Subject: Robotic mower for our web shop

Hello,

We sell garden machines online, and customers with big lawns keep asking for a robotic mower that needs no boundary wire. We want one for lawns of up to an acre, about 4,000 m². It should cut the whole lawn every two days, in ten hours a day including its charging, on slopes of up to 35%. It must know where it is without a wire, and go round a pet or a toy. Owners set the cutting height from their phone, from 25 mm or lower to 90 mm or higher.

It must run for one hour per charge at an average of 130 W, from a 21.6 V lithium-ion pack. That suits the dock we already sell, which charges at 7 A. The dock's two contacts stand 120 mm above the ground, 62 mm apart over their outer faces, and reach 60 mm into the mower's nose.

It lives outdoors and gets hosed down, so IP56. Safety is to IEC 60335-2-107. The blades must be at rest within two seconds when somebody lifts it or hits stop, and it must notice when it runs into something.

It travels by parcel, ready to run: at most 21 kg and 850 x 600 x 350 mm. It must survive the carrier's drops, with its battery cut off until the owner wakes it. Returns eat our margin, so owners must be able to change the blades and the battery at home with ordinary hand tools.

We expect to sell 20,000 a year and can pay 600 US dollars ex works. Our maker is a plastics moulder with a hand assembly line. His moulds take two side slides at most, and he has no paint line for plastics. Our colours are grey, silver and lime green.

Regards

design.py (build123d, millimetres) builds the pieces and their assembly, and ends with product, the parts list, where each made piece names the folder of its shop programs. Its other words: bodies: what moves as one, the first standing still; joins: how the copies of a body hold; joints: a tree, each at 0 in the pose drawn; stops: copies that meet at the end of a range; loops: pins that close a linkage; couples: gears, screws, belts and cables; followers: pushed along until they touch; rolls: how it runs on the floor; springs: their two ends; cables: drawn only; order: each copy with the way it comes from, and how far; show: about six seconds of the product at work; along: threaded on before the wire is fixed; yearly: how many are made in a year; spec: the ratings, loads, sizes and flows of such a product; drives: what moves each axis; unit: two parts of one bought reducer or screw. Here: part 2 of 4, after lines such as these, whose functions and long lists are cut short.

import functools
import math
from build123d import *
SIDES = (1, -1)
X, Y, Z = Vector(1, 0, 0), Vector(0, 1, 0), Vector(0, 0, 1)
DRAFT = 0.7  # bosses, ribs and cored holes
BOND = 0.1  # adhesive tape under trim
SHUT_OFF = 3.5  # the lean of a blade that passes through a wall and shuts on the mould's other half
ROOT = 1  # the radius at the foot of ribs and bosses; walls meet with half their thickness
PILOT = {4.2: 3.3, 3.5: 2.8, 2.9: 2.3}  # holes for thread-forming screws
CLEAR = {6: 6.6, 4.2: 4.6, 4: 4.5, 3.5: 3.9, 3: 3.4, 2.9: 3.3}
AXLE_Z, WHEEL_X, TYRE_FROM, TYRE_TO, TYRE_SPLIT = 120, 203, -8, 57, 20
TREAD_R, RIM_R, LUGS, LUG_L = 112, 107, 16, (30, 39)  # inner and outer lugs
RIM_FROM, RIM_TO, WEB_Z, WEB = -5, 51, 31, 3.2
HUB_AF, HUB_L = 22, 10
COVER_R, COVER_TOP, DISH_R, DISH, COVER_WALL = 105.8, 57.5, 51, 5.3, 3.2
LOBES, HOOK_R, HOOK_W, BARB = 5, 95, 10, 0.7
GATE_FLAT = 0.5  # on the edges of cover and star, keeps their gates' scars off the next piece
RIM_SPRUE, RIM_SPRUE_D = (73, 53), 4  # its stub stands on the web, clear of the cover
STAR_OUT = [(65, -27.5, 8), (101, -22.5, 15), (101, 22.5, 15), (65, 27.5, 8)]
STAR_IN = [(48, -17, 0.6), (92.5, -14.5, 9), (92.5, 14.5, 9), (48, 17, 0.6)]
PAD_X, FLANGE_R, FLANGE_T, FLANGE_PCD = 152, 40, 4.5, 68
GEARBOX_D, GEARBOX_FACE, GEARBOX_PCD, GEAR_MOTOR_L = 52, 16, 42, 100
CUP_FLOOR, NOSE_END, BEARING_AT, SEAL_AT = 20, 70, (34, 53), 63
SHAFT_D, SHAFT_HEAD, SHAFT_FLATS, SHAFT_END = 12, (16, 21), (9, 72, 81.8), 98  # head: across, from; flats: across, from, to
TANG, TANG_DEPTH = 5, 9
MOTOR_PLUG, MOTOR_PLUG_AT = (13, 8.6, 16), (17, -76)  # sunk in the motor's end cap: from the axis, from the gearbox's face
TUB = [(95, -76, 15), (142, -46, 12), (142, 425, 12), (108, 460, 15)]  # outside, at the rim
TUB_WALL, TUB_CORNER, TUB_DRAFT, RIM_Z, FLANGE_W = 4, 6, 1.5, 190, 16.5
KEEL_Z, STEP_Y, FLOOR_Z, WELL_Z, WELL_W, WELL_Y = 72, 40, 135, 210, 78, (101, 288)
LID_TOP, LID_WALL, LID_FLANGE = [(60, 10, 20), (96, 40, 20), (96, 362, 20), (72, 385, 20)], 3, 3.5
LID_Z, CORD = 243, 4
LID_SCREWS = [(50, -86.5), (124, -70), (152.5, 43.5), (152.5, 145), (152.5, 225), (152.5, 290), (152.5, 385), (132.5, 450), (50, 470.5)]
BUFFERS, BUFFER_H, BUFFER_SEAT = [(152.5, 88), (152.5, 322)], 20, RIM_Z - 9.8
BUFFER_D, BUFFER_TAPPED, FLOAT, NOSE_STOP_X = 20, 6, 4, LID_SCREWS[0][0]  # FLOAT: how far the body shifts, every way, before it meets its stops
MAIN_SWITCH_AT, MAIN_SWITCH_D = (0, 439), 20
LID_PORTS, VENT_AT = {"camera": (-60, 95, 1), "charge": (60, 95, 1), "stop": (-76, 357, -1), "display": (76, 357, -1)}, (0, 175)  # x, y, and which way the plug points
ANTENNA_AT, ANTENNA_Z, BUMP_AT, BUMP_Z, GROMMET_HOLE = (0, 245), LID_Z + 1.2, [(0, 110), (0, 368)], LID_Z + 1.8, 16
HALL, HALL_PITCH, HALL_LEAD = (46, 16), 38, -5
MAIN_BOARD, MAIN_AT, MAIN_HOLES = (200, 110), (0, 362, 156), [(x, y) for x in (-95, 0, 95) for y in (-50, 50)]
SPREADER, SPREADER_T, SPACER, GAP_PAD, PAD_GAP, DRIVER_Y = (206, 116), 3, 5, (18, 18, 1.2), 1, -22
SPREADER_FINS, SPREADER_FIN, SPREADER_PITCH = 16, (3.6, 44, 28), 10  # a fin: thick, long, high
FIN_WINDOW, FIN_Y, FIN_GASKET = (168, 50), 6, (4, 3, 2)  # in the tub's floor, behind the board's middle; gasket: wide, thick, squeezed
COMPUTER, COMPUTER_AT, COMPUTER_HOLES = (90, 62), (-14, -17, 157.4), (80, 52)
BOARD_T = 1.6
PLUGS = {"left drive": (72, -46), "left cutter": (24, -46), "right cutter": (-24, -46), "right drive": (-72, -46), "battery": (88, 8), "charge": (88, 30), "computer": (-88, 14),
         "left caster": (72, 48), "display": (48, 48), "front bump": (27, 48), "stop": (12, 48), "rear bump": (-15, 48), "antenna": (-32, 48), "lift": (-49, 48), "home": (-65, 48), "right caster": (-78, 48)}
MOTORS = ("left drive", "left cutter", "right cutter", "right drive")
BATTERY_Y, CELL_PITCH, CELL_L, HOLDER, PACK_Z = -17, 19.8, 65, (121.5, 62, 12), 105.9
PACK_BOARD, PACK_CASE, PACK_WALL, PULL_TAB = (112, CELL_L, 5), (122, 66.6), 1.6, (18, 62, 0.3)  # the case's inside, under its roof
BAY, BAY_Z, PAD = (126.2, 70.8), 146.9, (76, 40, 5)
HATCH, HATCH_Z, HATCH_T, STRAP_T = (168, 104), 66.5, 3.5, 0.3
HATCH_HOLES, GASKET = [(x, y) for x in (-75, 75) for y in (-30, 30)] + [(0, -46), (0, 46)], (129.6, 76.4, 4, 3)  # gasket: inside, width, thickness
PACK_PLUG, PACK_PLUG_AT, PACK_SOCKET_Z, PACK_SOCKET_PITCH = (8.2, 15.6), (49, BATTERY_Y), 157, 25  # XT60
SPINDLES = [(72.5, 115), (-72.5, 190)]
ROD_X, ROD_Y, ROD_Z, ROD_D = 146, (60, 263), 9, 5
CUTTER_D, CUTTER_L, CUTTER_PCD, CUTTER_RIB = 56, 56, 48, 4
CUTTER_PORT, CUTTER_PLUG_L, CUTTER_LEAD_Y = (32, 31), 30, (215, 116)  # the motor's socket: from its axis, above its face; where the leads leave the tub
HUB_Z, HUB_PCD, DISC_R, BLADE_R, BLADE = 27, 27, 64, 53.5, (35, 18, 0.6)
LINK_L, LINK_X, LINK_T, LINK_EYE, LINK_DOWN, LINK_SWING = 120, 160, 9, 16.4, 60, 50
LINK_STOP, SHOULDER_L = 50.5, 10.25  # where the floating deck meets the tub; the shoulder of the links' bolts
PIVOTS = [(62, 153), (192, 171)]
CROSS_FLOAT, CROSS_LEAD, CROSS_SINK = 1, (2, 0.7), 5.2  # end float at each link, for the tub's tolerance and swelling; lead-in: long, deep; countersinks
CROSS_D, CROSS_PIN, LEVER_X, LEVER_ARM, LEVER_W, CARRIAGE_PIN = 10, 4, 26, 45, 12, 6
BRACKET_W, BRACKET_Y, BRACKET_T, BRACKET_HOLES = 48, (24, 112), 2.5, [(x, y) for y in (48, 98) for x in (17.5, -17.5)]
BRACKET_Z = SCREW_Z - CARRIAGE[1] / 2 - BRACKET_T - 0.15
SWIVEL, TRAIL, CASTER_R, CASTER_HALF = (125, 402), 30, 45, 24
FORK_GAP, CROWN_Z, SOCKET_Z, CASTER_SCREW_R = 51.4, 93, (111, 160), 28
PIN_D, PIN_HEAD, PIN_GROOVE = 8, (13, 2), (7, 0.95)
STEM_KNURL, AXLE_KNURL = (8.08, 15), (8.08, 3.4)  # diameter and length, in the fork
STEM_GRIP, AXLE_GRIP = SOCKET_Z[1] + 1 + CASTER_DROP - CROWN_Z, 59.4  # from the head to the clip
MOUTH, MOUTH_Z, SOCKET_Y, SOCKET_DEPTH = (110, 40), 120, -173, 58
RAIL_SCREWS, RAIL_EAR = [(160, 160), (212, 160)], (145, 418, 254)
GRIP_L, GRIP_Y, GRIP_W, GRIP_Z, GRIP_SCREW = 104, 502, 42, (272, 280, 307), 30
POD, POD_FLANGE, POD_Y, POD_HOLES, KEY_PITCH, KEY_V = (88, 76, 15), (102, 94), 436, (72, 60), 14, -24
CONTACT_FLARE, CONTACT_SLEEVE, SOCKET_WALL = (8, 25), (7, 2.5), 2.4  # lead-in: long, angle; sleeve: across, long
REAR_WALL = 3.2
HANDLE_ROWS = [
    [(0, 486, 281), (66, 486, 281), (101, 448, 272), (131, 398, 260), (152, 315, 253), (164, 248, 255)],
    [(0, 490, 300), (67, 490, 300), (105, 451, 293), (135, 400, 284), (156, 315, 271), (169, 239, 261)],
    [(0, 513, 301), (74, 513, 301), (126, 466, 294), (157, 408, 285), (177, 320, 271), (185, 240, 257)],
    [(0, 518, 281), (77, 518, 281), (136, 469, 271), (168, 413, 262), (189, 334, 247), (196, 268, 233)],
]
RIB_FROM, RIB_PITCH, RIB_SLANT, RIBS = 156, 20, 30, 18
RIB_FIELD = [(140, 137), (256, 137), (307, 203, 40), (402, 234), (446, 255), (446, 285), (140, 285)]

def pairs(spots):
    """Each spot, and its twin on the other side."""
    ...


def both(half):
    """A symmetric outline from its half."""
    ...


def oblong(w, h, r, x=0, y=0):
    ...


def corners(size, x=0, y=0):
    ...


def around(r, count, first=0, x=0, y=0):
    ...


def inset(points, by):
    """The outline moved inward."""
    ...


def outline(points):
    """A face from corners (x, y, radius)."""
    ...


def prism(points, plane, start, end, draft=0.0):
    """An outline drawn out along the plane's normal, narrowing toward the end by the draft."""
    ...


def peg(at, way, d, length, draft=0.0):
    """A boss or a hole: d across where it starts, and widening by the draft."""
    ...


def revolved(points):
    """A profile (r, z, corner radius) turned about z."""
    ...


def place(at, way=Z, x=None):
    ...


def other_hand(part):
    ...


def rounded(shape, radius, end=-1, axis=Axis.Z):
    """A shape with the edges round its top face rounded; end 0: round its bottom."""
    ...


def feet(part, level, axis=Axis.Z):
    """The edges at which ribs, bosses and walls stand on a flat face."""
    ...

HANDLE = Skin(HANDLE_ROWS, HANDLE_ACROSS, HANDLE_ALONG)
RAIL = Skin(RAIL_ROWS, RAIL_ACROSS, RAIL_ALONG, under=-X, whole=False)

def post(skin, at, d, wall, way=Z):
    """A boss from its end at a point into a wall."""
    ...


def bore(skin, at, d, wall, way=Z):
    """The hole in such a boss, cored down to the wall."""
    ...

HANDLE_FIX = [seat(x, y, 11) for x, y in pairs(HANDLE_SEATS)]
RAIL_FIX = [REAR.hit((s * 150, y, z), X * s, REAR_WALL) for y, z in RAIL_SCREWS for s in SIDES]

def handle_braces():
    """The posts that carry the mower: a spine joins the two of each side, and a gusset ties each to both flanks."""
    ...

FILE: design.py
def make_handle():
    wall = 3
    posts = [top for _, top in HANDLE_FIX] + pairs([RAIL_EAR])
    with BuildPart() as handle:
        add(HANDLE.layer(0, wall), clean=False)
        add([post(HANDLE, p, 8.6, wall) for p in posts])
        add([HANDLE.up_to(brace, wall / 2, Z) for brace in handle_braces()])
        add([peg(top, Z, CLEAR[4.2] + 0.3, 12, -DRAFT) for _, top in HANDLE_FIX], mode=Mode.SUBTRACT)
        add([*(bore(HANDLE, p, PILOT[4.2] + 0.3, wall) for p in posts), *(peg((s * GRIP_SCREW, GRIP_Y, 290), Z, 8.6, 30) for s in SIDES)], mode=Mode.SUBTRACT)
    return handle.part


@functools.cache
def rail_blank():
    wall, (x, y, z) = 3.6, RAIL_EAR
    lean = 150 * math.tan(math.radians(RIB_SLANT))
    stripes = [outline([(a, 135), (a + 9, 135), (a + 9 - lean, 285), (a - lean, 285)]) for k in range(RIBS) for a in [RIB_FROM + RIB_PITCH * k]]
    stripes = [Solid.extrude(Plane.YZ.offset(110) * stripe, X * 120) for stripe in (Sketch(stripes) & outline(RIB_FIELD)).faces()]
    feet = [p + X * (REAR_WALL + 0.08) for p in RAIL_FIX[::2]]
    with BuildPart() as rail:
        add(RAIL.layer(0, wall), clean=False)
        add(RAIL.layer(-1, 1.5) & Part(stripes), mode=Mode.SUBTRACT)
        # two bosses toward the flank and an ear under the handle
        add([*(post(RAIL, p, 7, wall + 1.4, X) for p in feet), RAIL.up_to(prism(oblong(16, 3, 1, y, z - 1.6), Plane.YZ, x - 7, 180, -DRAFT), wall - 1, X)])
        add([bore(RAIL, p, PILOT[3.5] + 0.1, wall, X) for p in feet], mode=Mode.SUBTRACT)
    return rail.part


@functools.cache
def make_left_rail():
    with BuildPart() as rail:
        add(rail_blank())
        add(peg(Vector(RAIL_EAR) - Z * 5, Z, CLEAR[4.2], 7), mode=Mode.SUBTRACT)
    return rail.part


def make_right_rail():
    return other_hand(make_left_rail())


def grip_form(height, corner, wall=0.0):
    """Half of the grip, from the split at z = 0, with chamfered ends; wall: the room inside it."""
    across = both([(GRIP_W / 2, 0), (GRIP_W / 2 - 0.1 * height, height, corner)])
    along = both([(GRIP_L / 2, 0), (GRIP_L / 2 - 0.5, height - 3), (GRIP_L / 2 - 5.5, height + 1)])
    sunk = lambda points: [(u, 0 if p[1] == 0 else v, r) for p, (u, v, r) in zip(points, inset(points, wall))]
    return prism(sunk(across), Plane.YZ, -60, 60) & prism(sunk(along), Plane.XZ, -30, 30)


def make_upper_grip():
    wall, height = 2.6, GRIP_Z[2] - GRIP_Z[1]
    bar = [(y - GRIP_Y, z - GRIP_Z[1], r) for (_, y, z), r in zip((row[0] for row in HANDLE_ROWS[::-1]), (0, 7, 6, 0))]
    with BuildPart() as grip:
        add(grip_form(height, 12))
        add([grip_form(height, 12, wall), prism([(u, v if r else -1, r) for u, v, r in inset(bar, -0.5)], Plane.YZ, -60, 60)], mode=Mode.SUBTRACT)
        add([peg((s * GRIP_SCREW, 0, 0), Z, 7, height - 1.5, DRAFT) for s in SIDES])
        add([peg((s * GRIP_SCREW, 0, 0), Z, PILOT[3.5] + 0.2, height - wall - 3, -0.55) for s in SIDES], mode=Mode.SUBTRACT)
    return grip.part


def make_lower_grip():
    wall, height = 2.6, GRIP_Z[1] - GRIP_Z[0]
    with BuildPart() as grip:
        add(grip_form(height, 7))
        add(grip_form(height, 7, wall), mode=Mode.SUBTRACT)
        add([peg((s * GRIP_SCREW, 0, 0), Z, 12, height - 1.5, 1) for s in SIDES])
        add([hole for s in SIDES for hole in (peg((s * GRIP_SCREW, 0, 3), Z, 7.6, height, 1), peg((s * GRIP_SCREW, 0, 0), Z, CLEAR[3.5], 3))], mode=Mode.SUBTRACT)
    return grip.part


# ---------------------------------------------------------------- display
POD_FACE, POD_BOARD, LCD, LCD_V = 2.1, -8, (58, 40, 4), 9
DISPLAY_PLUGS, POD_BACK, POD_RIM, POD_GROMMET = [(-20, 20), (0, -10)], 7.5, 1.8, 7
KEY_SWITCH_H, KEY_PLAY, KEY_SQUEEZE = 2.5, 0.2, 1.1
POD_MOUTH = inset(oblong(*POD[:2], 5), (POD[2] + BOND) * math.tan(math.radians(1)))
POD_LEADS = [(u, way * POD_MOUTH[1][1], way) for (u, _), way in zip(DISPLAY_PLUGS, SIDES)]  # where each leaves, and which way
KEYS, KEY_TAILS = [((k - 1.5) * KEY_PITCH, KEY_V) for k in range(4)], pairs([(2 * KEY_PITCH + 2.2, KEY_V)])


def make_display_pod():
    """Its origin is on the tail's slope; y runs up the slope."""
    with BuildPart() as pod:
        with BuildSketch(Plane.XY.offset(BOND)):
            RectangleRounded(*POD_FLANGE, 10)
        extrude(amount=POD_FACE - BOND, taper=15)
        add(prism(oblong(*POD[:2], 5), Plane.XY, BOND, -POD[2], 1))
        add(rounded(prism(oblong(POD[0] - 4.6, POD[1] - 4.6, 2.7), Plane.XY, BOND - 0.2, -POD[2], -1), 1.1), mode=Mode.SUBTRACT)
        add([peg((x, y, POD_BOARD), Z, 5.6, 9, DRAFT) for x, y in corners(POD_HOLES)])
        fillet(feet(pod, BOND) + feet(pod, BOND - 0.2), ROOT)
        add([*(peg((x, y, POD_BOARD), Z, PILOT[2.9], 8.4, -0.55) for x, y in corners(POD_HOLES)),
             prism(oblong(LCD[0] - 6, LCD[1] - 6, 1.5, 0, LCD_V), Plane.XY, -1, 3), prism(oblong(LCD[0] + 4.4, LCD[1] + 2.4, 3, 0, LCD_V), Plane.XY, POD_FACE - 1, 3),
             *(prism(oblong(11.4, 8.4, 2, x, y), Plane.XY, -1, 3) for x, y in KEYS), *grommet_seats(-POD[2])], mode=Mode.SUBTRACT)
    return pod.part


def grommet_seats(z):
    """Half of each lies in the pod's rim, half in its cover's."""
    return [peg((u, v + way, z), Y * -way, POD_GROMMET, POD_RIM + 2) for u, v, way in POD_LEADS]


def make_display_cover():
    """Shuts the pod's back, bonded to its rim all round; z = 0 is on that rim, and z points away from the pod."""
    wall = 2.2
    with BuildPart() as cover:
        add(prism(POD_MOUTH, Plane.XY, 0, POD_BACK, 1))
        fillet(cover.edges().group_by(Axis.Z)[-1], 2)
        add(rounded(prism(inset(POD_MOUTH, POD_RIM), Plane.XY, 0, POD_BACK - wall, 1), wall / 2), mode=Mode.SUBTRACT)
        # four ribs stand into the pod and centre the cover
        reach = POD_MOUTH[0][0] - POD_RIM
        add([prism(oblong(3, 1.4, 0.4, s * (reach - 1.6), k * 20), Plane.XY, POD_BACK - wall + 0.5, -2, 0.55) for s in SIDES for k in SIDES])
        add([prism(oblong(2, 1.2, 0.3, s * reach, k * 20), Plane.XY, POD_BACK - wall + 0.5, 0.3, 0.55) for s in SIDES for k in SIDES])
        add([other_hand(seat_) for seat_ in grommet_seats(0)], mode=Mode.SUBTRACT)
    return cover.part


def make_pod_grommet():
    """Drawn at its free size: pod and cover squeeze it onto a 3.5 mm cable, and its lips pinch their rims; z = 0 is on their outside."""
    r, pinch = POD_GROMMET / 2, 0.2
    return revolved([(1.75, -POD_RIM - 1), (r + 1.2, -POD_RIM - 1), (r + 1.2, pinch - POD_RIM), (r + 0.3, pinch - POD_RIM), (r + 0.3, -pinch), (r + 1.2, -pinch), (r + 1.2, 1), (1.75, 1)])


def make_display_window():
    with BuildPart() as window:
        with BuildSketch():
            RectangleRounded(LCD[0] + 4, LCD[1] + 2, 2.8)
        extrude(amount=1)
    return window.part


def make_lcd():
    with BuildPart() as lcd:
        with BuildSketch():
            Rectangle(*LCD[:2])
        extrude(amount=LCD[2])
    return lcd.part


def make_keypad():
    """A mat on the board, on which each key stands by a thin skirt, KEY_PLAY clear of its switch. The rim round them is drawn at its
    free height: the board presses it on the pod and squeezes it by an eighth."""
    high, mat, foot, lean = -POD_BOARD - 0.1, 1, KEY_SWITCH_H + KEY_PLAY, 26
    key = lambda grown, x, y: inset(oblong(11, 8, 1.8, x, y), -grown)
    spread = (foot + 0.5) * math.tan(math.radians(lean))
    with BuildPart() as keypad:
        add(prism(oblong(4 * KEY_PITCH + 4, 16, 3, 0, KEY_V), Plane.XY, 0, high + KEY_SQUEEZE, 1))
        # two tails, which are pulled through the board
        add([Pos(p) * revolved([(0, -4.6), (0.8, -4.6), (1.95, -2.1), (1.95, -BOARD_T - 0.05), (1.5, -BOARD_T - 0.05), (1.5, 0), (2.4, 0), (2.35, 2.4), (0, 2.4)]) for p in KEY_TAILS])
        add(prism(oblong(4 * KEY_PITCH + 0.4, 12, 1.5, 0, KEY_V), Plane.XY, mat, high + KEY_SQUEEZE, -1), mode=Mode.SUBTRACT)
        add([solid for p in KEYS for solid in (prism(key(spread, *p), Plane.XY, 0, foot + 0.5, lean), prism(key(0, *p), Plane.XY, foot + 0.5, high + 3.2, 1))])
        add([prism(key(spread - 0.7, *p), Plane.XY, 0, foot, lean) for p in KEYS], mode=Mode.SUBTRACT)
    return keypad.part


# ---------------------------------------------------------------- tub, lid and hatch
WELLS = [(x, sum(WELL_Y) / 2, WELL_W, WELL_Y[1] - WELL_Y[0]) for x, _ in SPINDLES]  # room for the cutter motors and their leads' loops as the deck rises
FLOOR_TOP, SPREADER_Z = FLOOR_Z + TUB_WALL, MAIN_AT[2] - SPACER - SPREADER_T
CUTTER_GROMMETS = [(x, y) for (x, _), y in zip(SPINDLES, CUTTER_LEAD_Y)]
CROSS_BOSS_X = LINK_X - 1 - CROSS_FLOAT
HATCH_SCREWS = [(x, y + BATTERY_Y) for x, y in HATCH_HOLES]
PACK_SOCKET_HOLES = [(PACK_PLUG_AT[0], PACK_PLUG_AT[1] + k * PACK_SOCKET_PITCH / 2) for k in SIDES]
CASTER_HALL_Z, BOSS_Z = SOCKET_Z[1] + 16, RIM_Z - 18
DRIVE_BOLTS = around(FLANGE_PCD / 2, 4, 45)


@functools.cache
def tub_form(wall=0.0):
    """The tub's outside, or with wall the room in it."""
    lean = (FLOOR_Z - KEEL_Z) * math.tan(math.radians(TUB_DRAFT))
    step = [(STEP_Y - wall - lean - 0.3, KEEL_Z - 12), (500, KEEL_Z - 12), (500, FLOOR_Z + wall), (STEP_Y - wall, FLOOR_Z + wall, 3 + wall)]
    with BuildPart() as form:
        add(prism(inset(both(TUB), wall), Plane.XY, RIM_Z, KEEL_Z + wall, TUB_DRAFT))
        add(prism(step, Plane.YZ, -160, 160), mode=Mode.SUBTRACT)
        under = [face for face in form.faces() if face.normal_at().Z < -0.5 or abs(face.center().Y - STEP_Y) < 10 and abs(face.center().X) < 1]
        keel = min(under, key=lambda face: face.center().Z)
        fillet([edge for face in under for edge in face.edges() if face is keel or abs(edge.center().X) > 1 or edge.center().Y > WELL_Y[1]], TUB_CORNER - wall)
    return form.part


def fin_window(grown=0.0, y=0.0):
    return oblong(FIN_WINDOW[0] + 2 * grown, FIN_WINDOW[1] + 2 * grown, 4 + grown, 0, y)


def nose_stop(x):
    """A rib on the front wall. The charging socket's back meets it in a head-on bump, well before the skirt nears the tyres."""
    y, wall, top = SOCKET_Y + SOCKET_DEPTH + SOCKET_WALL + FLOAT, TUB[0][1] + 3.5, RIM_Z - 3
    profile = [(wall, MOUTH_Z - 28), (wall, top), (y - 0.8, top), (y + 0.8, MOUTH_Z - 23, 3)]
    patch = tub_form() & prism(oblong(14, 20, 0, x, wall - 10), Plane.XY, MOUTH_Z - 34, top)  # of the wall, which the rib's root blends into
    rib = patch + (prism(profile, Plane.YZ, x - 4, x + 4) & prism(oblong(5.4, 80, 0, x, y + 20), Plane.XY, top + 1, MOUTH_Z - 30, 1))
    front = max((face for face in rib.faces() if face.normal_at().Y < -0.99 and face.center().Y > TUB[0][1]), key=lambda face: face.area)
    return rib.fillet(ROOT, [edge for edge in front.edges() if abs(edge.center().X - x) < 3 and edge.center().Z > MOUTH_Z - 33])


@functools.cache
def tub_blank():
    """The tub as cavity and core form it."""
    w, rim, under = TUB_WALL, both(TUB), RIM_Z - 3 - 3.2
    pockets = [(oblong(a, b, 36, x, y), FLOOR_Z, WELL_Z - 3) for x, y, a, b in WELLS] + [(oblong(*BAY, 2.5, 0, BATTERY_Y), KEEL_Z, BAY_Z)]
    posts = [*((x, y + MAIN_AT[1], FLOOR_Z + 1, SPREADER_Z, 3.5) for x, y in MAIN_HOLES),
             *((x, y, FLOOR_Z + 1, BRACKET_Z, 4.2) for x, y in BRACKET_HOLES),
             *((x, y, BAY_Z + 1, COMPUTER_AT[2], 2.9) for x, y in corners(COMPUTER_HOLES, *COMPUTER_AT[:2])),
             *((x, y, BAY_Z + 1, PACK_SOCKET_Z, 2.9) for x, y in PACK_SOCKET_HOLES),
             *((s * SWIVEL[0], SWIVEL[1] + k * HALL_PITCH / 2, FLOOR_Z + 1, CASTER_HALL_Z, 3.5) for s in SIDES for k in SIDES)]
    with BuildPart() as tub:
        add([tub_form(), prism(rim, Plane.XY, RIM_Z - 3, RIM_Z)])
        # the flange, with the outer wall of the seal's groove and the bosses of the lid's screws
        loft([Plane.XY.offset(z) * outline(inset(rim, by)) for z, by in ((under - 0.5, 1), (under, -FLANGE_W + 0.1))], ruled=True)
        add(prism(inset(rim, -FLANGE_W + 0.1), Plane.XY, under, RIM_Z - 3))
        add(prism(inset(rim, -7), Plane.XY, RIM_Z - 3, RIM_Z).cut(prism(inset(rim, -5), Plane.XY, RIM_Z - 3, RIM_Z)))
        fillet([edge for edge in tub.edges().filter_by_position(Axis.Z, under - 0.5, under - 0.1) if edge.bounding_box().size.Z < 0.1], w / 2)
        add([peg((x, y, BOSS_Z), Z, 8.4, under + 1 - BOSS_Z, DRAFT) for x, y in pairs(LID_SCREWS)] + [peg((x, y, BUFFER_SEAT), Z, 12, under + 1 - BUFFER_SEAT, DRAFT) for x, y in pairs(BUFFERS)])
        add([peg((x, y, RIM_Z - 3), Z, d, 3) for spots, d in ((LID_SCREWS, 8.8), (BUFFERS, 10.4)) for x, y in pairs(spots)])
        add(tub_form(w), mode=Mode.SUBTRACT)
        # the outsides of the wells for the cutter motors and the battery; posts, the casters' sockets, ribs under the floor
        add([rounded(prism(inset(shape, -3), Plane.XY, top + 3, low + 1, -1), 4.5) for shape, low, top in pockets])
        add([peg((x, y, top), -Z, 2 * d, top - low, DRAFT) for x, y, low, top, d in posts])
        add([peg((x, y, z), way, 15, length, DRAFT) for x, y in pairs([SWIVEL]) for z, way, length in ((SOCKET_Z[0], Z, FLOOR_Z + 1 - SOCKET_Z[0]), (SOCKET_Z[1], -Z, SOCKET_Z[1] - FLOOR_Z - 1))])
        add([prism(oblong(80, 2.4, 1, s * 65, 432), Plane.XY, FLOOR_Z + 1, FLOOR_Z - 7, 1) for s in SIDES])
        add([prism(oblong(a, b, 1, x, SWIVEL[1]), Plane.XY, FLOOR_Z + 1, FLOOR_Z - 12, DRAFT) for a, b, x in [(2 * SWIVEL[0], 2.6, 0)] + [(2.6, 36, s * SWIVEL[0] + k * 5.5) for s in SIDES for k in SIDES]])
        # cradles that hold the lift's levers until their shaft is in; the rim of the window for the heat spreader's fins
        add([prism(oblong(3, 20, 1, s * (LEVER_X + 9), PIVOTS[0][0]), Plane.XY, FLOOR_Z + 1, PIVOTS[0][1] - 6, 1).cut(peg((-50, *PIVOTS[0]), X, LEVER_EYE + 0.8, 100)) for s in SIDES])
        add(prism(fin_window(FIN_GASKET[0], MAIN_AT[1] + FIN_Y), Plane.XY, SPREADER_Z - FIN_GASKET[2], FLOOR_Z + 1, -1))
        fillet(feet(tub, FLOOR_TOP) + feet(tub, KEEL_Z + w), 1.5)
        fillet(feet(tub, FLOOR_Z) + feet(tub, BAY_Z + 3), ROOT)
        # the hatch's bosses and the bumper's stops; the wells, the window and the holes
        add([*(peg((x, y, KEEL_Z + 17), -Z, 8.6, 16, DRAFT) for x, y in HATCH_SCREWS), *(nose_stop(s * NOSE_STOP_X) for s in SIDES)])
        add([rounded(prism(shape, Plane.XY, top, low - 1, -1), 1.5) for shape, low, top in pockets], mode=Mode.SUBTRACT)
        add([prism(fin_window(0, MAIN_AT[1] + FIN_Y), Plane.XY, SPREADER_Z, FLOOR_Z - 1, -1), peg((*MAIN_SWITCH_AT, FLOOR_TOP + 1), -Z, MAIN_SWITCH_D + 0.2, TUB_WALL + 2, DRAFT)], mode=Mode.SUBTRACT)
        add([*(peg((x, y, top), -Z, PILOT[d] + 0.1, min(top - low - 1, 3.6 * d), -0.55) for x, y, low, top, d in posts),
             *(peg((x, y, FLOOR_Z), Z, 2 * d - 2.4, top - FLOOR_Z - 3.6 * d - 2, -DRAFT) for x, y, low, top, d in posts if top - low > 30),
             *(peg((x, y, KEEL_Z), Z, PILOT[4.2] + 0.1, 14.5, -0.55) for x, y in HATCH_SCREWS),
             *(peg((x, y, RIM_Z), -Z, PILOT[4.2] + 0.1, 15.5, -0.55) for x, y in pairs(LID_SCREWS)), *(peg((x, y, BUFFER_SEAT), Z, CLEAR[6], 10, DRAFT) for x, y in pairs(BUFFERS)),
             *(peg((x, y, WELL_Z - 4), Z, GROMMET_HOLE, 5) for x, y in CUTTER_GROMMETS), prism(oblong(PACK_PLUG[0] + 1.6, PACK_PLUG[1] + 1.4, 1, *PACK_PLUG_AT), Plane.XY, BAY_Z - 1, BAY_Z + 4, 1),
             *(hole for x, y in pairs([SWIVEL]) for z, way in zip(SOCKET_Z, (Z, -Z))
               for hole in (peg((x, y, z), way, 10, 9.3), peg((x, y, z), way, 9.4, (SOCKET_Z[1] - SOCKET_Z[0]) / 2, -DRAFT)))], mode=Mode.SUBTRACT)
    return tub.part


def tub_side(side):
    """What a side slide forms: the drive's pad and the links' pivots, and their holes."""
    at, way = (lambda x, y, z: (side * x, y, z)), X * -side
    bolts = [(y, AXLE_Z + z) for y, z in DRIVE_BOLTS]
    bosses = [peg(at(PAD_X, 0, AXLE_Z), way, GEARBOX_D + 8.4, 13.5, 1), *(peg(at(PAD_X, *p), way, 10, 13.5, 1) for p in bolts),
              peg(at(CROSS_BOSS_X, *PIVOTS[0]), way, 18.6, 18.2, 1), peg(at(LINK_X - 1, *PIVOTS[1]), way, 14, 19, 1)]
    holes = [peg(at(PAD_X, 0, AXLE_Z), way, GEARBOX_D + 1.2, 20, -0.55), *(peg(at(PAD_X, *p), way, 5, 8) for p in bolts), *(peg(at(PAD_X, *p), way, 4.4, 11.5, -0.55) for p in bolts),
             peg(at(CROSS_BOSS_X, *PIVOTS[0]), way, 12, 10.7), peg(at(CROSS_BOSS_X, *PIVOTS[0]), way, 11, 24, -DRAFT),
             peg(at(LINK_X - 1, *PIVOTS[1]), way, 7, 8), peg(at(LINK_X - 1, *PIVOTS[1]), way, 6.6, 17.5, -DRAFT)]
    return bosses, holes


@functools.cache
def tub_with_pads():
    with BuildPart() as tub:
        add(tub_blank())
        add([boss for s in SIDES for boss in tub_side(s)[0]])
        flanks = [max((face for face in tub.faces() if s * face.center().X > 0 and s * face.normal_at().X > 0.99), key=lambda face: face.area) for s in SIDES]
        fillet([edge for flank in flanks for wire in flank.inner_wires() for edge in wire.edges()], ROOT)
    return tub.part


def make_tub():
    with BuildPart() as tub:
        add(tub_with_pads())
        add([hole for s in SIDES for hole in tub_side(s)[1]], mode=Mode.SUBTRACT)
    return tub.part


BUMP_HALL_Z, LID_HOLES = LID_Z - LID_WALL - 2.2, [p[:2] for p in LID_PORTS.values()] + [VENT_AT]


def make_lid():
    rim, top = inset(both(TUB), 1), RIM_Z + LID_FLANGE
    dome = lambda by, low, high: Solid.make_loft([Plane.XY.offset(z) * outline(inset(p, by)).outer_wire() for p, z in ((rim, low), (both(LID_TOP), high))], ruled=True)
    posts, collar = [(x + k * HALL_PITCH / 2, y, BUMP_HALL_Z) for x, y in BUMP_AT for k in SIDES], BUFFER_D / 2 + FLOAT
    with BuildPart() as lid:
        with BuildSketch(Plane.XY.offset(RIM_Z)):
            add(outline(inset(both(TUB), -FLANGE_W)))
            with Locations(*pairs(BUFFERS)):
                Circle(collar + 3.4)
        extrude(amount=LID_FLANGE)
        add(rounded(dome(0, top, LID_Z), 2 * LID_WALL))
        fillet(feet(lid, top), LID_WALL)
        # a collar round each buffer stops the body when the buffer's upper plate meets it; a hole drains it
        add([Pos(x, y) * revolved([(0, top - 0.5), (collar + 3.2, top - 0.5), (collar + 2.9, top + BUFFER_H), (collar, top + BUFFER_H), (collar - 0.25, top, 1.5), (0, top)]) for x, y in pairs(BUFFERS)])
        add([peg((x + math.copysign(collar - 2.2, x), y, RIM_Z), Z, 3, LID_FLANGE + 2, DRAFT) for x, y in pairs(BUFFERS)], mode=Mode.SUBTRACT)
        add([rounded(dome(2.8, top - 2.4, LID_Z - LID_WALL), LID_WALL), prism(inset(rim, 2.8), Plane.XY, RIM_Z, top - 2.4)], mode=Mode.SUBTRACT)
        add([boss for p in posts for boss in (peg(p, Z, 7, 3, DRAFT), peg(Vector(p) + Z * 11.4, -Z, 7, 7, DRAFT))])
        add([*(peg(p, Z, PILOT[3.5] + 0.1, 9, -0.55) for p in posts), *(peg((x, y, LID_Z - 4), Z, 10.3, 5) for x, y in LID_HOLES), peg((*ANTENNA_AT, LID_Z - 4), Z, 12.4, 5),
             *(peg((x, y, RIM_Z), Z, CLEAR[d], 4, DRAFT) for spots, d in ((LID_SCREWS, 4.2), (BUFFERS, 6)) for x, y in pairs(spots))], mode=Mode.SUBTRACT)
    return lid.part


def make_lid_seal():
    """Round cord, drawn at its free size: the lid squeezes it by a quarter."""
    path = outline(inset(both(TUB), -CORD / 2)).outer_wire()
    with BuildPart() as seal:
        with BuildSketch(Plane(path @ 0, z_dir=path % 0)):
            Circle(CORD / 2)
        sweep(path=path)
    return seal.part


def make_hatch():
    """Its bosses meet the tub, and so set the gasket's squeeze."""
    with BuildPart() as hatch:
        with BuildSketch():
            RectangleRounded(*HATCH, 10)
        extrude(amount=HATCH_T, taper=1)
        add([*(prism(oblong(2.4, 78, 1, x), Plane.XY, 0, -3, 2) for x in range(-56, 57, 28)), *(prism(oblong(156, 2.4, 1, 0, k * 39), Plane.XY, 0, -4.5, 2) for k in SIDES)])
        seat = prism(gasket_outline(GASKET[2] + 0.2), Plane.XY, HATCH_T, HATCH_T + GASKET[3], -1)
        add([peg((x, y, HATCH_T), Z, 10, KEEL_Z - HATCH_Z - HATCH_T, -1).cut(seat) for x, y in HATCH_HOLES])
        add([peg((x, y, 0), Z, CLEAR[4.2], 6, DRAFT) for x, y in HATCH_HOLES], mode=Mode.SUBTRACT)
    return hatch.part


def gasket_outline(grown):
    return oblong(GASKET[0] + 2 * grown, GASKET[1] + 2 * grown, 6 + grown)


def make_hatch_gasket():
    """Closed-cell foam, drawn at its free thickness: the hatch squeezes it by a third."""
    with BuildPart() as gasket:
        with BuildSketch():
            add(outline(gasket_outline(GASKET[2])))
            add(outline(gasket_outline(0)), mode=Mode.SUBTRACT)
        extrude(amount=GASKET[3])
    return gasket.part


# ---------------------------------------------------------------- battery
CELLS = [((i - 2.5) * CELL_PITCH, (j - 1) * CELL_PITCH) for i in range(6) for j in range(3)]


def make_cell_holder():
    with BuildPart() as holder:
        with BuildSketch():
            RectangleRounded(*HOLDER[:2], 11)
        extrude(amount=HOLDER[2], taper=0.55)
        between = [((i - 2) * CELL_PITCH, k * CELL_PITCH / 2) for i in range(5) for k in SIDES]
        edge = [((i - 2) * CELL_PITCH, k * (CELL_PITCH + 7.7)) for i in range(5) for k in SIDES] + [(s * (2.5 * CELL_PITCH + 7.7), k * CELL_PITCH / 2) for s in SIDES for k in SIDES]
        add([peg((x, y, 0), Z, d, HOLDER[2], 0.55) for spots, d in ((CELLS, 18.45), (between, 6.4), (edge, 3.4)) for x, y in spots], mode=Mode.SUBTRACT)
    return holder.part

def strap_outline(columns):
    """With a tab that is soldered to the protection board's edge: an end strap's carries the current, the others' sense the cells."""
    x, y, tab = (columns - 1) * CELL_PITCH / 2 + 5, CELL_PITCH + 5, HOLDER[1] / 2 + PACK_BOARD[2] - 0.5
    return both([(x, -tab, 1), (x, y, 2)] if columns == 1 else [(2.5, -tab, 1), (2.5, -y, 1), (x, -y, 2), (x, y, 2)])


def make_cell_strap():
    with BuildPart() as strap:
        with BuildSketch():
            add(outline(strap_outline(2)))
            with GridLocations(1, CELL_PITCH, 1, 2):
                Circle(4, mode=Mode.SUBTRACT)
        extrude(amount=STRAP_T)
    return strap.part


def make_end_strap():
    with BuildPart() as strap:
        with BuildSketch():
            add(outline(strap_outline(1)))
        extrude(amount=STRAP_T)
    return strap.part


def plate(size, r, high, holes=(), d=0):
    with BuildPart() as part:
        with BuildSketch():
            RectangleRounded(*size[:2], r)
            for spot in holes:
                with Locations(spot):
                    Circle(d / 2, mode=Mode.SUBTRACT)
        extrude(amount=high)
    return part.part


def make_battery_pad():
    """Drawn at its free thickness: the bay squeezes it by a third."""
    return plate(PAD, 4, PAD[2])


PACK_H = HOLDER[1] + PACK_BOARD[2] + 0.1
PACK_MOUTH = inset(oblong(*PACK_CASE, 1), -PACK_H * math.tan(math.radians(0.55)))


def make_pack_case():
    """Covers cells, straps and board, and takes the plug's pull; z = 0 is its open end."""
    with BuildPart() as case:
        add(rounded(prism(inset(PACK_MOUTH, -PACK_WALL), Plane.XY, 0, PACK_H + PACK_WALL, 0.55), 1.5 * PACK_WALL))
        add([rounded(prism(PACK_MOUTH, Plane.XY, 0, PACK_H, 0.55), PACK_WALL / 2), prism(inset(oblong(*PACK_PLUG, 1, PACK_PLUG_AT[0]), -0.25), Plane.XY, PACK_H, PACK_H + PACK_WALL, -1)], mode=Mode.SUBTRACT)
    return case.part


def make_pack_base():
    """Bonded to the case's rim; two lips centre it."""
    with BuildPart() as base:
        add(prism(inset(PACK_MOUTH, -PACK_WALL), Plane.XY, 0, -PACK_WALL, 1))
        add([prism(oblong(1.2, CELL_L, 0.5, s * (PACK_MOUTH[0][0] - 0.75)), Plane.XY, 0, 3, 2) for s in SIDES])
    return base.part


def make_pull_tab():
    """One half is stuck to the pack's base; the pack is drawn out by the other."""
    return plate(PULL_TAB, 4, PULL_TAB[2])


def make_protection_board():
    """With the pack's XT60 plug, which enters its socket as the pack is pushed home."""
    x = PACK_PLUG_AT[0]
    with BuildPart() as board:
        add([plate(PACK_BOARD, 1, PACK_BOARD[2]), prism(oblong(*PACK_PLUG, 1, x), Plane.XY, 5, 17)])
        add(prism(inset(oblong(*PACK_PLUG, 1, x), 1), Plane.XY, 9.8, 17), mode=Mode.SUBTRACT)
    return board.part


def make_pack_socket():
    """XT60 panel socket; z = 0 is under its flange."""
    body = oblong(*PACK_PLUG, 1)
    with BuildPart() as socket:
        add([plate((16, 34), 4, 2, [(0, k * PACK_SOCKET_PITCH / 2) for k in SIDES], 3.2), prism(body, Plane.XY, -3, 8), prism(inset(body, 1.03), Plane.XY, -10, -3)])
    return socket.part


# ---------------------------------------------------------------- boards
def make_main_board():
    return plate(MAIN_BOARD, 3, 1.6, MAIN_HOLES, CLEAR[3.5])


DRIVERS = [(PLUGS[name][0], DRIVER_Y) for name in MOTORS]


def make_heat_spreader():
    """Lies with z downward: a pedestal under each motor driver, and fins that pass through the tub's floor into the open air."""
    thick, long, high = SPREADER_FIN
    with BuildPart() as spreader:
        add(prism(oblong(*SPREADER, 5), Plane.XY, 0, SPREADER_T, DRAFT))
        add([prism(oblong(thick, long, 1.7, (k - (SPREADER_FINS - 1) / 2) * SPREADER_PITCH, FIN_Y), Plane.XY, SPREADER_T, SPREADER_T + high, 1.5) for k in range(SPREADER_FINS)])
        add([prism(oblong(GAP_PAD[0] + 1, GAP_PAD[1] + 1, 2.5, x, y), Plane.XY, 0, PAD_GAP - SPACER, 5) for x, y in DRIVERS])
        fillet([edge for face in spreader.faces().sort_by(SortBy.AREA)[-2:] for wire in face.inner_wires() for edge in wire.edges()], 0.8)
        add([peg((x, y, 0), Z, 4, SPREADER_T, 5) for x, y in MAIN_HOLES], mode=Mode.SUBTRACT)
    return spreader.part


def make_spreader_gasket():
    """Closed-cell foam, drawn at its free thickness: the spreader squeezes it by a third."""
    with BuildPart() as gasket:
        with BuildSketch():
            add(outline(fin_window(FIN_GASKET[0])))
            add(outline(fin_window()), mode=Mode.SUBTRACT)
        extrude(amount=FIN_GASKET[1])
    return gasket.part


def make_gap_pad():
    """Leads a motor driver's heat into the spreader; drawn at its free thickness."""
    return plate(GAP_PAD, 2, GAP_PAD[2])


def make_main_switch():
    """Latching, under a rubber boot; z = 0 is under its head, and its two terminals point to -z."""
    r = MAIN_SWITCH_D / 2
    with BuildPart() as switch:
        add(revolved([(0, -24), (r - 0.7, -24), (r - 0.7, -13), (r, -13), (r, 0), (r + 3, 0), (r + 3, 2.5, 1), (r - 1, 2.5), (r - 2, 8, 3), (0, 8)]))
        add([prism(oblong(0.8, 6.3, 0, s * 4.5), Plane.XY, -32, -24) for s in SIDES])
    return switch.part


def make_display_board():
    return plate((POD[0] - 7, POD[1] - 7), 3, 1.6, corners(POD_HOLES) + KEY_TAILS, 3.2)


def make_hall_board():
    return plate(HALL, 2, BOARD_T, [(k * HALL_PITCH / 2, 0) for k in SIDES], CLEAR[3.5])


def make_bump_board():
    return make_hall_board()


def make_computer():
    """Vision computer with its 4G, Wi-Fi and Bluetooth radios."""
    with BuildPart() as computer:
        add(plate(COMPUTER, 3, 1.6, corners(COMPUTER_HOLES), 3.2))
        with Locations((0, 0, 3.6)):
            Box(40, 36, 4)
        with Locations((-38, 0, 4.1), (38, 0, 4.1)):
            Box(8, 30, 5)
    return computer.part


HEAT_SINK = (60, 70, 30, 6, 2.6)  # across, long, high, fins, their thickness


def heat_sink_section():
    wide, _, high, fins, t = HEAT_SINK
    pitch, points = (wide - t) / (fins - 1), [(-wide / 2, 0), (wide / 2, 0)]
    for k in range(fins):
        x = wide / 2 - k * pitch
        points += [(x, 3.5)] * (k > 0) + [(x, high), (x - t, high)] + [(x - t, 3.5)] * (k < fins - 1)
    return points


def make_heat_sink():
    with BuildPart() as sink:
        with BuildSketch(Plane.XZ):
            Polygon(*heat_sink_section(), align=None)
        extrude(amount=HEAT_SINK[1] / 2, both=True)
    return sink.part


def make_antenna():
    """RTK antenna with its receiver, 90 x 24.4, on a hollow M12 stud."""
    with BuildPart() as antenna:
        add(revolved([(3, -13), (6, -13), (6, 0), (45, 0), (45, 12, 3), (36, 24.4, 14), (0, 24.4), (0, 0), (3, 0)]))
    return antenna.part


def panel_stud(top):
    """A flange on an M10 x 0.75 stud, and what stands on it."""
    return revolved([(0, -11), (5, -11), (5, 0), (7.5, 0), *top])


def make_lid_socket():
    return panel_stud([(7.5, 2.5), (4, 2.5), (4, 9.5), (0, 9.5)])


def make_vent():
    return panel_stud([(7.5, 7, 1.5), (0, 7)])


PLUG_Z, PLUG_L = 16.5, 22


def make_lid_plug():
    """M8 angle plug, moulded on its cable, which leaves along y."""
    with BuildPart() as plug_:
        add([revolved([(4, 3.5), (5, 3.5), (5, PLUG_Z + 5, 3), (0, PLUG_Z + 5), (0, 9.5), (4, 9.5)]), peg((0, 0, PLUG_Z), Y, 7.6, PLUG_L)])
    return plug_.part


def make_led_strip():
    return plate((100, 7), 1, 2)


# ---------------------------------------------------------------- drive units
def housing_profile(stock):
    """Half section of the drive housing; stock: as cast, with metal left on the face and in the bores."""
    r, shoulder = GEARBOX_D / 2, BEARING_AT[1] + 8
    outside = [(FLANGE_R, -0.5 * stock), (FLANGE_R - 0.15, FLANGE_T, 0.8), (r + 3.2, FLANGE_T, 0.3), (r + 2.8, CUP_FLOOR, 1), (17.1, CUP_FLOOR, 0.1), (16.3, NOSE_END, 1)]
    if stock:
        return outside + [(10, NOSE_END), (10.4, shoulder - 0.5), (12.6, shoulder - 0.5, 0.8), (13.7, GEARBOX_FACE - 0.4), (r - 0.6, GEARBOX_FACE - 0.4, 0.8), (r - 0.1, -0.5)]
    clip = BEARING_AT[0]
    return outside + [(11.5, NOSE_END), (11, NOSE_END - 0.5), (11, shoulder), (14, shoulder), (14, clip), (14.7, clip), (14.7, clip - 1.3), (14, clip - 1.3), (14, GEARBOX_FACE + 0.5), (14.5, GEARBOX_FACE),
                      (r + 0.2, GEARBOX_FACE), (r + 0.2, 1.6), (r + 3.1, 1.6), (r + 3.1, 0)]


GEARBOX_BOLTS = around(GEARBOX_PCD / 2, 4)


def make_drive_housing():
    with BuildPart() as housing:
        add(revolved(housing_profile(False)))
        add([*(peg((x, y, 0), Z, CLEAR[4], FLANGE_T) for x, y in DRIVE_BOLTS), *(peg((x, y, GEARBOX_FACE), Z, CLEAR[3], CUP_FLOOR - GEARBOX_FACE) for x, y in GEARBOX_BOLTS)], mode=Mode.SUBTRACT)
    return housing.part


def make_drive_motor():
    """Brushless motor with Hall sensors and a 52:1 planetary gearbox; its face is at z = 0. Its socket is sunk in the can, so that it passes the tub's bore."""
    r = GEARBOX_D / 2
    with BuildPart() as motor:
        add(revolved([(0, -GEAR_MOTOR_L), (r - 3, -GEAR_MOTOR_L), (r - 1, 6 - GEAR_MOTOR_L), (r - 1, -52), (r, -52), (r, 0, 0.5), (13.97, 0), (13.97, 2), (5.03, 2), (5.03, -12), (0, -12)]))
        add([*(peg((x, y, 0), -Z, 3, 8) for x, y in GEARBOX_BOLTS), place((0, *MOTOR_PLUG_AT), Y, X) * prism(inset(oblong(*MOTOR_PLUG[:2], 1), 0.02), Plane.XY, 0, MOTOR_PLUG[2])], mode=Mode.SUBTRACT)
    return motor.part


def make_drive_plug():
    return prism(oblong(*MOTOR_PLUG[:2], 1), Plane.XY, 0, MOTOR_PLUG[2])


def make_drive_output():
    root = SHAFT_HEAD[1] - GEARBOX_FACE - 0.5
    with BuildPart() as output:
        add(peg((0, 0, -11.95), Z, 10, 11.95 + root + TANG_DEPTH))
        add([prism(oblong(12, 4, 0, 0, k * (TANG / 2 + 1.96)), Plane.XY, root, 20) for k in SIDES], mode=Mode.SUBTRACT)
    return output.part


def shaft_profile():
    """The wheel shaft as turned, from its head to the thread's end."""
    r, clip = SHAFT_D / 2, BEARING_AT[1] + 8
    return [(SHAFT_HEAD[0] / 2 - 0.5, SHAFT_HEAD[1]), (SHAFT_HEAD[0] / 2, SHAFT_HEAD[1] + 0.5), (SHAFT_HEAD[0] / 2, BEARING_AT[0]), (r, BEARING_AT[0]), (r, clip), (r - 0.25, clip),
            (r - 0.25, clip + 1.1), (r, clip + 1.1), (r, SHAFT_FLATS[2] - 1.5), (r - 0.6, SHAFT_FLATS[2]), (3.1, SHAFT_FLATS[2]), (3.1, SHAFT_FLATS[2] + 2.5), (4, SHAFT_FLATS[2] + 2.5), (4, SHAFT_END - 1), (3, SHAFT_END)]


def make_wheel_shaft():
    with BuildPart() as shaft:
        add(revolved([(0, SHAFT_HEAD[1]), *shaft_profile(), (0, SHAFT_END)]))
        add([*(prism(oblong(14, 4, 0, 0, k * (SHAFT_FLATS[0] / 2 + 2)), Plane.XY, SHAFT_FLATS[1], SHAFT_END) for k in SIDES),
             prism(oblong(20, TANG, 0), Plane.XY, SHAFT_HEAD[1], SHAFT_HEAD[1] + TANG_DEPTH)], mode=Mode.SUBTRACT)
    return shaft.part


# ---------------------------------------------------------------- drive wheels
def rim_line():
    """The rim's outside, which the tyre is moulded on."""
    return [(RIM_R - 0.5, RIM_FROM), (RIM_R, WEB_Z), (RIM_R - 0.4, RIM_TO)]


def hexagon(across, r=1, x=0, y=0):
    return [(*p, r) for p in around(across / math.sqrt(3), 6, 0, x, y)]


def hub_bore():
    with BuildSketch() as bore_:
        Circle(SHAFT_D / 2 + 0.04)
        Rectangle(14, SHAFT_FLATS[0] + 0.08, mode=Mode.INTERSECT)
    return bore_.sketch


def make_wheel_hub():
    with BuildPart() as hub:
        with BuildSketch():
            add(outline(hexagon(HUB_AF)))
            add(hub_bore(), mode=Mode.SUBTRACT)
        extrude(amount=HUB_L)
    return hub.part


def make_wheel_rim():
    top = WEB_Z + WEB
    with BuildPart() as rim:
        add(revolved([*rim_line(), (RIM_R - 4.2, RIM_TO), (RIM_R - 4.4, top, 1), (0, top), (0, WEB_Z), (RIM_R - 3.9, WEB_Z, 1), (RIM_R - 3.4, RIM_FROM)]))
        add([prism(hexagon(HUB_AF + 6), Plane.XY, WEB_Z, WEB_Z - HUB_L, 1), revolved([(19.6, 10), (21.8, 10), (22.2, WEB_Z), (19.2, WEB_Z)])])
        fillet(feet(rim, WEB_Z), ROOT)
        add([Rot(0, 0, 18 + 36 * k) * prism(oblong(RIM_R - 22.5, 2.4, 0, RIM_R / 2 + 9.5), Plane.XY, WEB_Z, 15, DRAFT) for k in range(2 * LOBES)])
        add(peg((*RIM_SPRUE, RIM_TO), -Z, RIM_SPRUE_D, RIM_TO - top, DRAFT))
        add([prism(hexagon(HUB_AF - 0.06), Plane.XY, WEB_Z, WEB_Z - HUB_L), peg((0, 0, WEB_Z), Z, 8.5, WEB),
             *(Rot(0, 0, 360 / LOBES * k) * prism(oblong(4.4, HOOK_W + 1, 0.5, HOOK_R - 2.1), Plane.XY, WEB_Z, top) for k in range(LOBES))], mode=Mode.SUBTRACT)
    return rim.part


def lug(root, tip):
    """A lug from the tyre's middle to one of its faces; it is fullest at the middle."""
    section = lambda z, less: Plane.XY.offset(z) * outline([(TREAD_R - 2.5, -4.6 + less), (AXLE_Z - 1.5 * less, -2.6 + less, 1), (AXLE_Z - 1.5 * less, 2.6 - less, 1), (TREAD_R - 2.5, 4.6 - less)]).outer_wire()
    return Solid.make_loft([section(z, abs(z - TYRE_SPLIT) * 0.011) for z in (root, TYRE_SPLIT, tip)], ruled=True)


def make_tyre():
    with BuildPart() as tyre:
        add(revolved([(RIM_R - 2, TYRE_FROM), (TREAD_R - 1.6, TYRE_FROM), (TREAD_R - 0.8, TYRE_FROM + 0.8), (TREAD_R, TYRE_SPLIT), (TREAD_R - 0.8, TYRE_TO - 0.8), (TREAD_R - 1.6, TYRE_TO),
                      (COVER_R + 0.3, TYRE_TO), (COVER_R + 0.3, RIM_TO), *rim_line()[::-1], (RIM_R - 2, RIM_FROM)]))
        lugs = lug(TYRE_FROM + LUG_L[0], TYRE_FROM + 1.2), lug(TYRE_TO - LUG_L[1], TYRE_TO - 1.2)
        add([Rot(0, 0, 180 / LUGS * k) * lugs[1 - k % 2] for k in range(2 * LUGS)])
    return tyre.part


def dish(top, bottom):
    """The cover's dished face, between two depths."""
    line = lambda d: [(0, COVER_TOP - DISH - d), (DISH_R - 4, COVER_TOP - DISH - d), (COVER_R + 2, COVER_TOP - d + 0.2)]
    return revolved(line(bottom) + line(top)[::-1])


def lobed(points, turn=0):
    """An outline repeated round the wheel."""
    return [(*tuple(Vector(x, y).rotate(Axis.Z, turn + 360 / LOBES * k))[:2], r) for k in range(LOBES) for x, y, r in points]


def star(grown):
    return prism(inset(lobed(STAR_OUT), -grown), Plane.XY, 40, 62).cut(prism(inset(lobed(STAR_IN), grown), Plane.XY, 40, 62))


def hook_wide(profile):
    """A profile (r, z) as wide as a snap hook, which widens toward its root."""
    root = HOOK_W - 0.4 + 2 * (COVER_TOP + 2 - WEB_Z - WEB) * math.tan(math.radians(SHUT_OFF))
    return prism(profile, Plane.XZ, -HOOK_W, HOOK_W) & prism(oblong(16, root, 0, HOOK_R), Plane.XY, COVER_TOP + 2, 20, SHUT_OFF)


def hook_slots():
    """Over each snap hook, hidden by the star: the room of the blade that forms its barb.."""
    low, high = WEB_Z - 0.05, COVER_TOP
    back, front = ((high - low) * math.tan(math.radians(angle)) for angle in (0.55, SHUT_OFF))
    blade = hook_wide([(HOOK_R, low), (HOOK_R + 1.2, low), (HOOK_R + 1.2 + front, high), (HOOK_R - back, high)])
    return [Rot(0, 0, 360 / LOBES * k) * blade for k in range(LOBES)]


def wheel_cover_blank():
    spin = lambda shape, turn=0, first=0: [Rot(0, 0, turn + 360 / LOBES * k) * shape for k in range(first, LOBES)]
    lobe, slot = [(54, -10.4, 4), (85, -8.9, 5.5), (85, 8.9, 5.5), (54, 10.4, 4)], [(25, -10.4, 1), (85, -8.9, 5.5), (85, 8.9, 5.5), (25, 10.4, 1)]
    vee = lambda r, half, w: [(r, -0.4 * half, 2), (99, -half, 0.6), (99, 1.3 * w - half, 0.6), (r + w, w / 2 - 0.4 * half, 1),
                              (r + w, 0.4 * half - w / 2, 1), (99, half - 1.3 * w, 0.6), (99, half, 0.6), (r, 0.4 * half, 2)]
    middle, floor, over = COVER_TOP - DISH, COVER_TOP - DISH - 2.6, COVER_TOP + 1
    hollows = lambda wall, low, high: [peg((0, 0, low), Z, 2 * (35.5 + wall), high - low, 30), prism(inset(slot, -wall), Plane.XY, low, high, -20), *spin(prism(inset(lobe, -wall), Plane.XY, low, high, -20), 0, 1)]
    hook = [(HOOK_R - 2.6, over), (HOOK_R - 2, WEB_Z - 4), (HOOK_R - 0.6, WEB_Z - 4), (HOOK_R + BARB, WEB_Z - 1), (HOOK_R + BARB + 0.4, over)]
    with BuildPart() as cover:
        add(revolved([(0, middle - COVER_WALL), (DISH_R - 4, middle - COVER_WALL), (COVER_R - 2.4, COVER_TOP - COVER_WALL - 0.2), (COVER_R - 2.3, RIM_TO), (COVER_R, RIM_TO), (COVER_R - 0.1, over), (0, over)]))
        # the backs of the hollows, and the snap hooks
        add([*hollows(1.8, floor - 2.3, COVER_TOP - 1), *spin(hook_wide(hook))])
        # the dished face with its hollows
        add([dish(-8, 0), *hollows(0, floor, over + 1)], mode=Mode.SUBTRACT)
        # the star's bed, and the chevrons between its lobes
        chevrons = Part([groove for size in ((72, 30, 6), (83, 19, 3.5), (91, 10, 3)) for groove in spin(prism(vee(*size), Plane.XY, 45, over + 2), 180 / LOBES)])
        add([star(0.25) & dish(-1, 1.2), chevrons & dish(-1, 1.5)], mode=Mode.SUBTRACT)
        add(prism(oblong(4, 40, 0, COVER_R - GATE_FLAT + 2), Plane.XY, RIM_TO, over, -0.55), mode=Mode.SUBTRACT)
    return cover.part


def make_wheel_cover():
    with BuildPart() as cover:
        add(wheel_cover_blank())
        add(hook_slots(), mode=Mode.SUBTRACT)
    return cover.part


def make_wheel_star():
    with BuildPart() as trim:
        add(star(0))
        add(prism(oblong(4, 60, 0, STAR_OUT[1][0] - GATE_FLAT + 2), Plane.XY, 40, 62), mode=Mode.SUBTRACT)
        add(dish(-0.4, 1.2 - BOND), mode=Mode.INTERSECT)
    return trim.part


# ---------------------------------------------------------------- casters
CASTER_SEAT, CASTER_TREAD = 41, 8  # under the tyre: radius and half width
CRUSH_D = 21.6


def make_caster_half():
    """One of two like halves, which meet at z = 0; each takes one screw and gives one."""
    seat, half, wall = CASTER_SEAT, CASTER_HALF, 2.4
    outside = [(seat - 0.1, 0), (seat, CASTER_TREAD), (CASTER_R - 2.2, CASTER_TREAD), (CASTER_R - 4, half - 5, 9), (15, half, 20), (11.5, half), (11.2, half - 0.5), (11.1, half - 7), (9, half - 7), (9.3, 0)]
    room = revolved([(11.8, 0), (seat - wall, 0), (seat - wall - 0.3, half - 5 - wall + 0.3, 7), (13.8, half - wall, ROOT), (13.6, half - 8), (12.2, half - 9)])
    bosses = [peg((s * CASTER_SCREW_R, 0, 0), Z, d, half, 1) for s, d in zip(SIDES, (11, 7))]
    with BuildPart() as shell:
        add(revolved(outside))
        add(room.cut(*bosses), mode=Mode.SUBTRACT)
        add([peg((x, y, half - 7), Z, 1.6, 6, -0.55) for x, y in around(CRUSH_D / 2 + 0.8, 8, 22.5)])  # ribs that the bearing crushes
        add([peg((CASTER_SCREW_R, 0, 3), Z, 7.4, half, 1), peg((CASTER_SCREW_R, 0, 0), Z, CLEAR[3.5], 3), peg((-CASTER_SCREW_R, 0, 0), Z, PILOT[3.5] + 0.1, half - 5.5, -0.55)], mode=Mode.SUBTRACT)
    return shell.part


def make_caster_tyre():
    with BuildPart() as tyre:
        add(revolved([(CASTER_SEAT, -CASTER_TREAD), (CASTER_R - 1.8, -CASTER_TREAD), (CASTER_R, -2, 4), (CASTER_R, 2, 4), (CASTER_R - 1.8, CASTER_TREAD), (CASTER_SEAT, CASTER_TREAD)]))
    return tyre.part


FORK_WALL, FORK_FOOT, FORK_TOP = 4, CASTER_R - 12, CROWN_Z + 4
FORK_SIDE = [(-22, 58, 4), (TRAIL + 11, CASTER_R - 15, 9), (TRAIL + 11, CASTER_R + 7, 28), (18, FORK_TOP + 1), (-22, FORK_TOP + 1)]


def fork_room():
    return rounded(prism(oblong(FORK_GAP + 0.5, 90, 6.5, 0, 28.5), Plane.XY, FORK_FOOT, CROWN_Z, 1), FORK_WALL / 2)


def fork_blank():
    """Its origin is on the ground under the stem.."""
    top = FORK_TOP
    with BuildPart() as fork:
        add(rounded(prism(oblong(FORK_GAP + 2 * FORK_WALL, 80, 10, 0, 20), Plane.XY, FORK_FOOT, top, 1), 3.5))
        add(fork_room(), mode=Mode.SUBTRACT)
        add(prism(FORK_SIDE, Plane.YZ, -40, 40), mode=Mode.INTERSECT)
        add(peg((0, 0, SOCKET_Z[0] - 1), -Z, 15.6, SOCKET_Z[0] - top, 1))
        fillet(feet(fork, top), ROOT)
        add([Rot(0, 0, 90 * k) * prism([(7, top - 1), (15, top - 1), (15, top + 1), (7, top + 10)], Plane.XZ, -1.5, 1.5) & prism(oblong(40, 2.9, 0), Plane.XY, top - 1, top + 11, 1).rotate(Axis.Z, 90 * k) for k in range(4)])
        add(peg((0, 0, CROWN_Z), Z, PIN_D - 0.3, 20, -0.55), mode=Mode.SUBTRACT)
    return fork.part


def make_caster_fork():
    with BuildPart() as fork:
        add(fork_blank())
        add([peg((0, 0, CROWN_Z), Z, PIN_D, 20), peg((-40, TRAIL, CASTER_R), X, PIN_D, 80)], mode=Mode.SUBTRACT)
    return fork.part


def pin_profile(grip, knurl):
    """A headed pin, before its groove is rolled: the head's underside is at z = 0, the shank points to -z."""
    end, r = -grip - 3.5, PIN_D / 2 - 0.02
    neck = [(r, -knurl[1] - 0.5), (knurl[0] / 2, -knurl[1]), (knurl[0] / 2, 0)]
    return [(0, end), (PIN_D / 2 - 0.8, end), (r, end + 0.8), *neck, (PIN_HEAD[0] / 2, 0), (PIN_HEAD[0] / 2, PIN_HEAD[1] - 0.4), (PIN_HEAD[0] / 2 - 0.4, PIN_HEAD[1]), (0, PIN_HEAD[1])]


def headed_pin(grip, knurl):
    with BuildPart() as pin:
        add(revolved(pin_profile(grip, knurl)))
        add(ring(PIN_GROOVE[0], 10, PIN_GROOVE[1], -grip - PIN_GROOVE[1]), mode=Mode.SUBTRACT)
    return pin.part


def make_caster_stem():
    return headed_pin(STEM_GRIP, STEM_KNURL)


def make_caster_axle():
    return headed_pin(AXLE_GRIP, AXLE_KNURL)


LUG_X = (LINK_X - 9.65, LINK_X - 1.15)  # at the bolt
DECK_STOP_Z = FLOOR_Z - LINK_L * (math.sin(math.radians(LINK_DOWN)) - math.sin(math.radians(LINK_DOWN - LINK_STOP)))
MOTOR_BOLTS, HUB_BOLTS = around(CUTTER_PCD / 2, 4, 45), around(HUB_PCD / 2, 3, 60)
ROD_ENDS, LUG_HOLE = [(s * ROD_X, y) for s in SIDES for y in ROD_Y], 7  # for an M6 insert
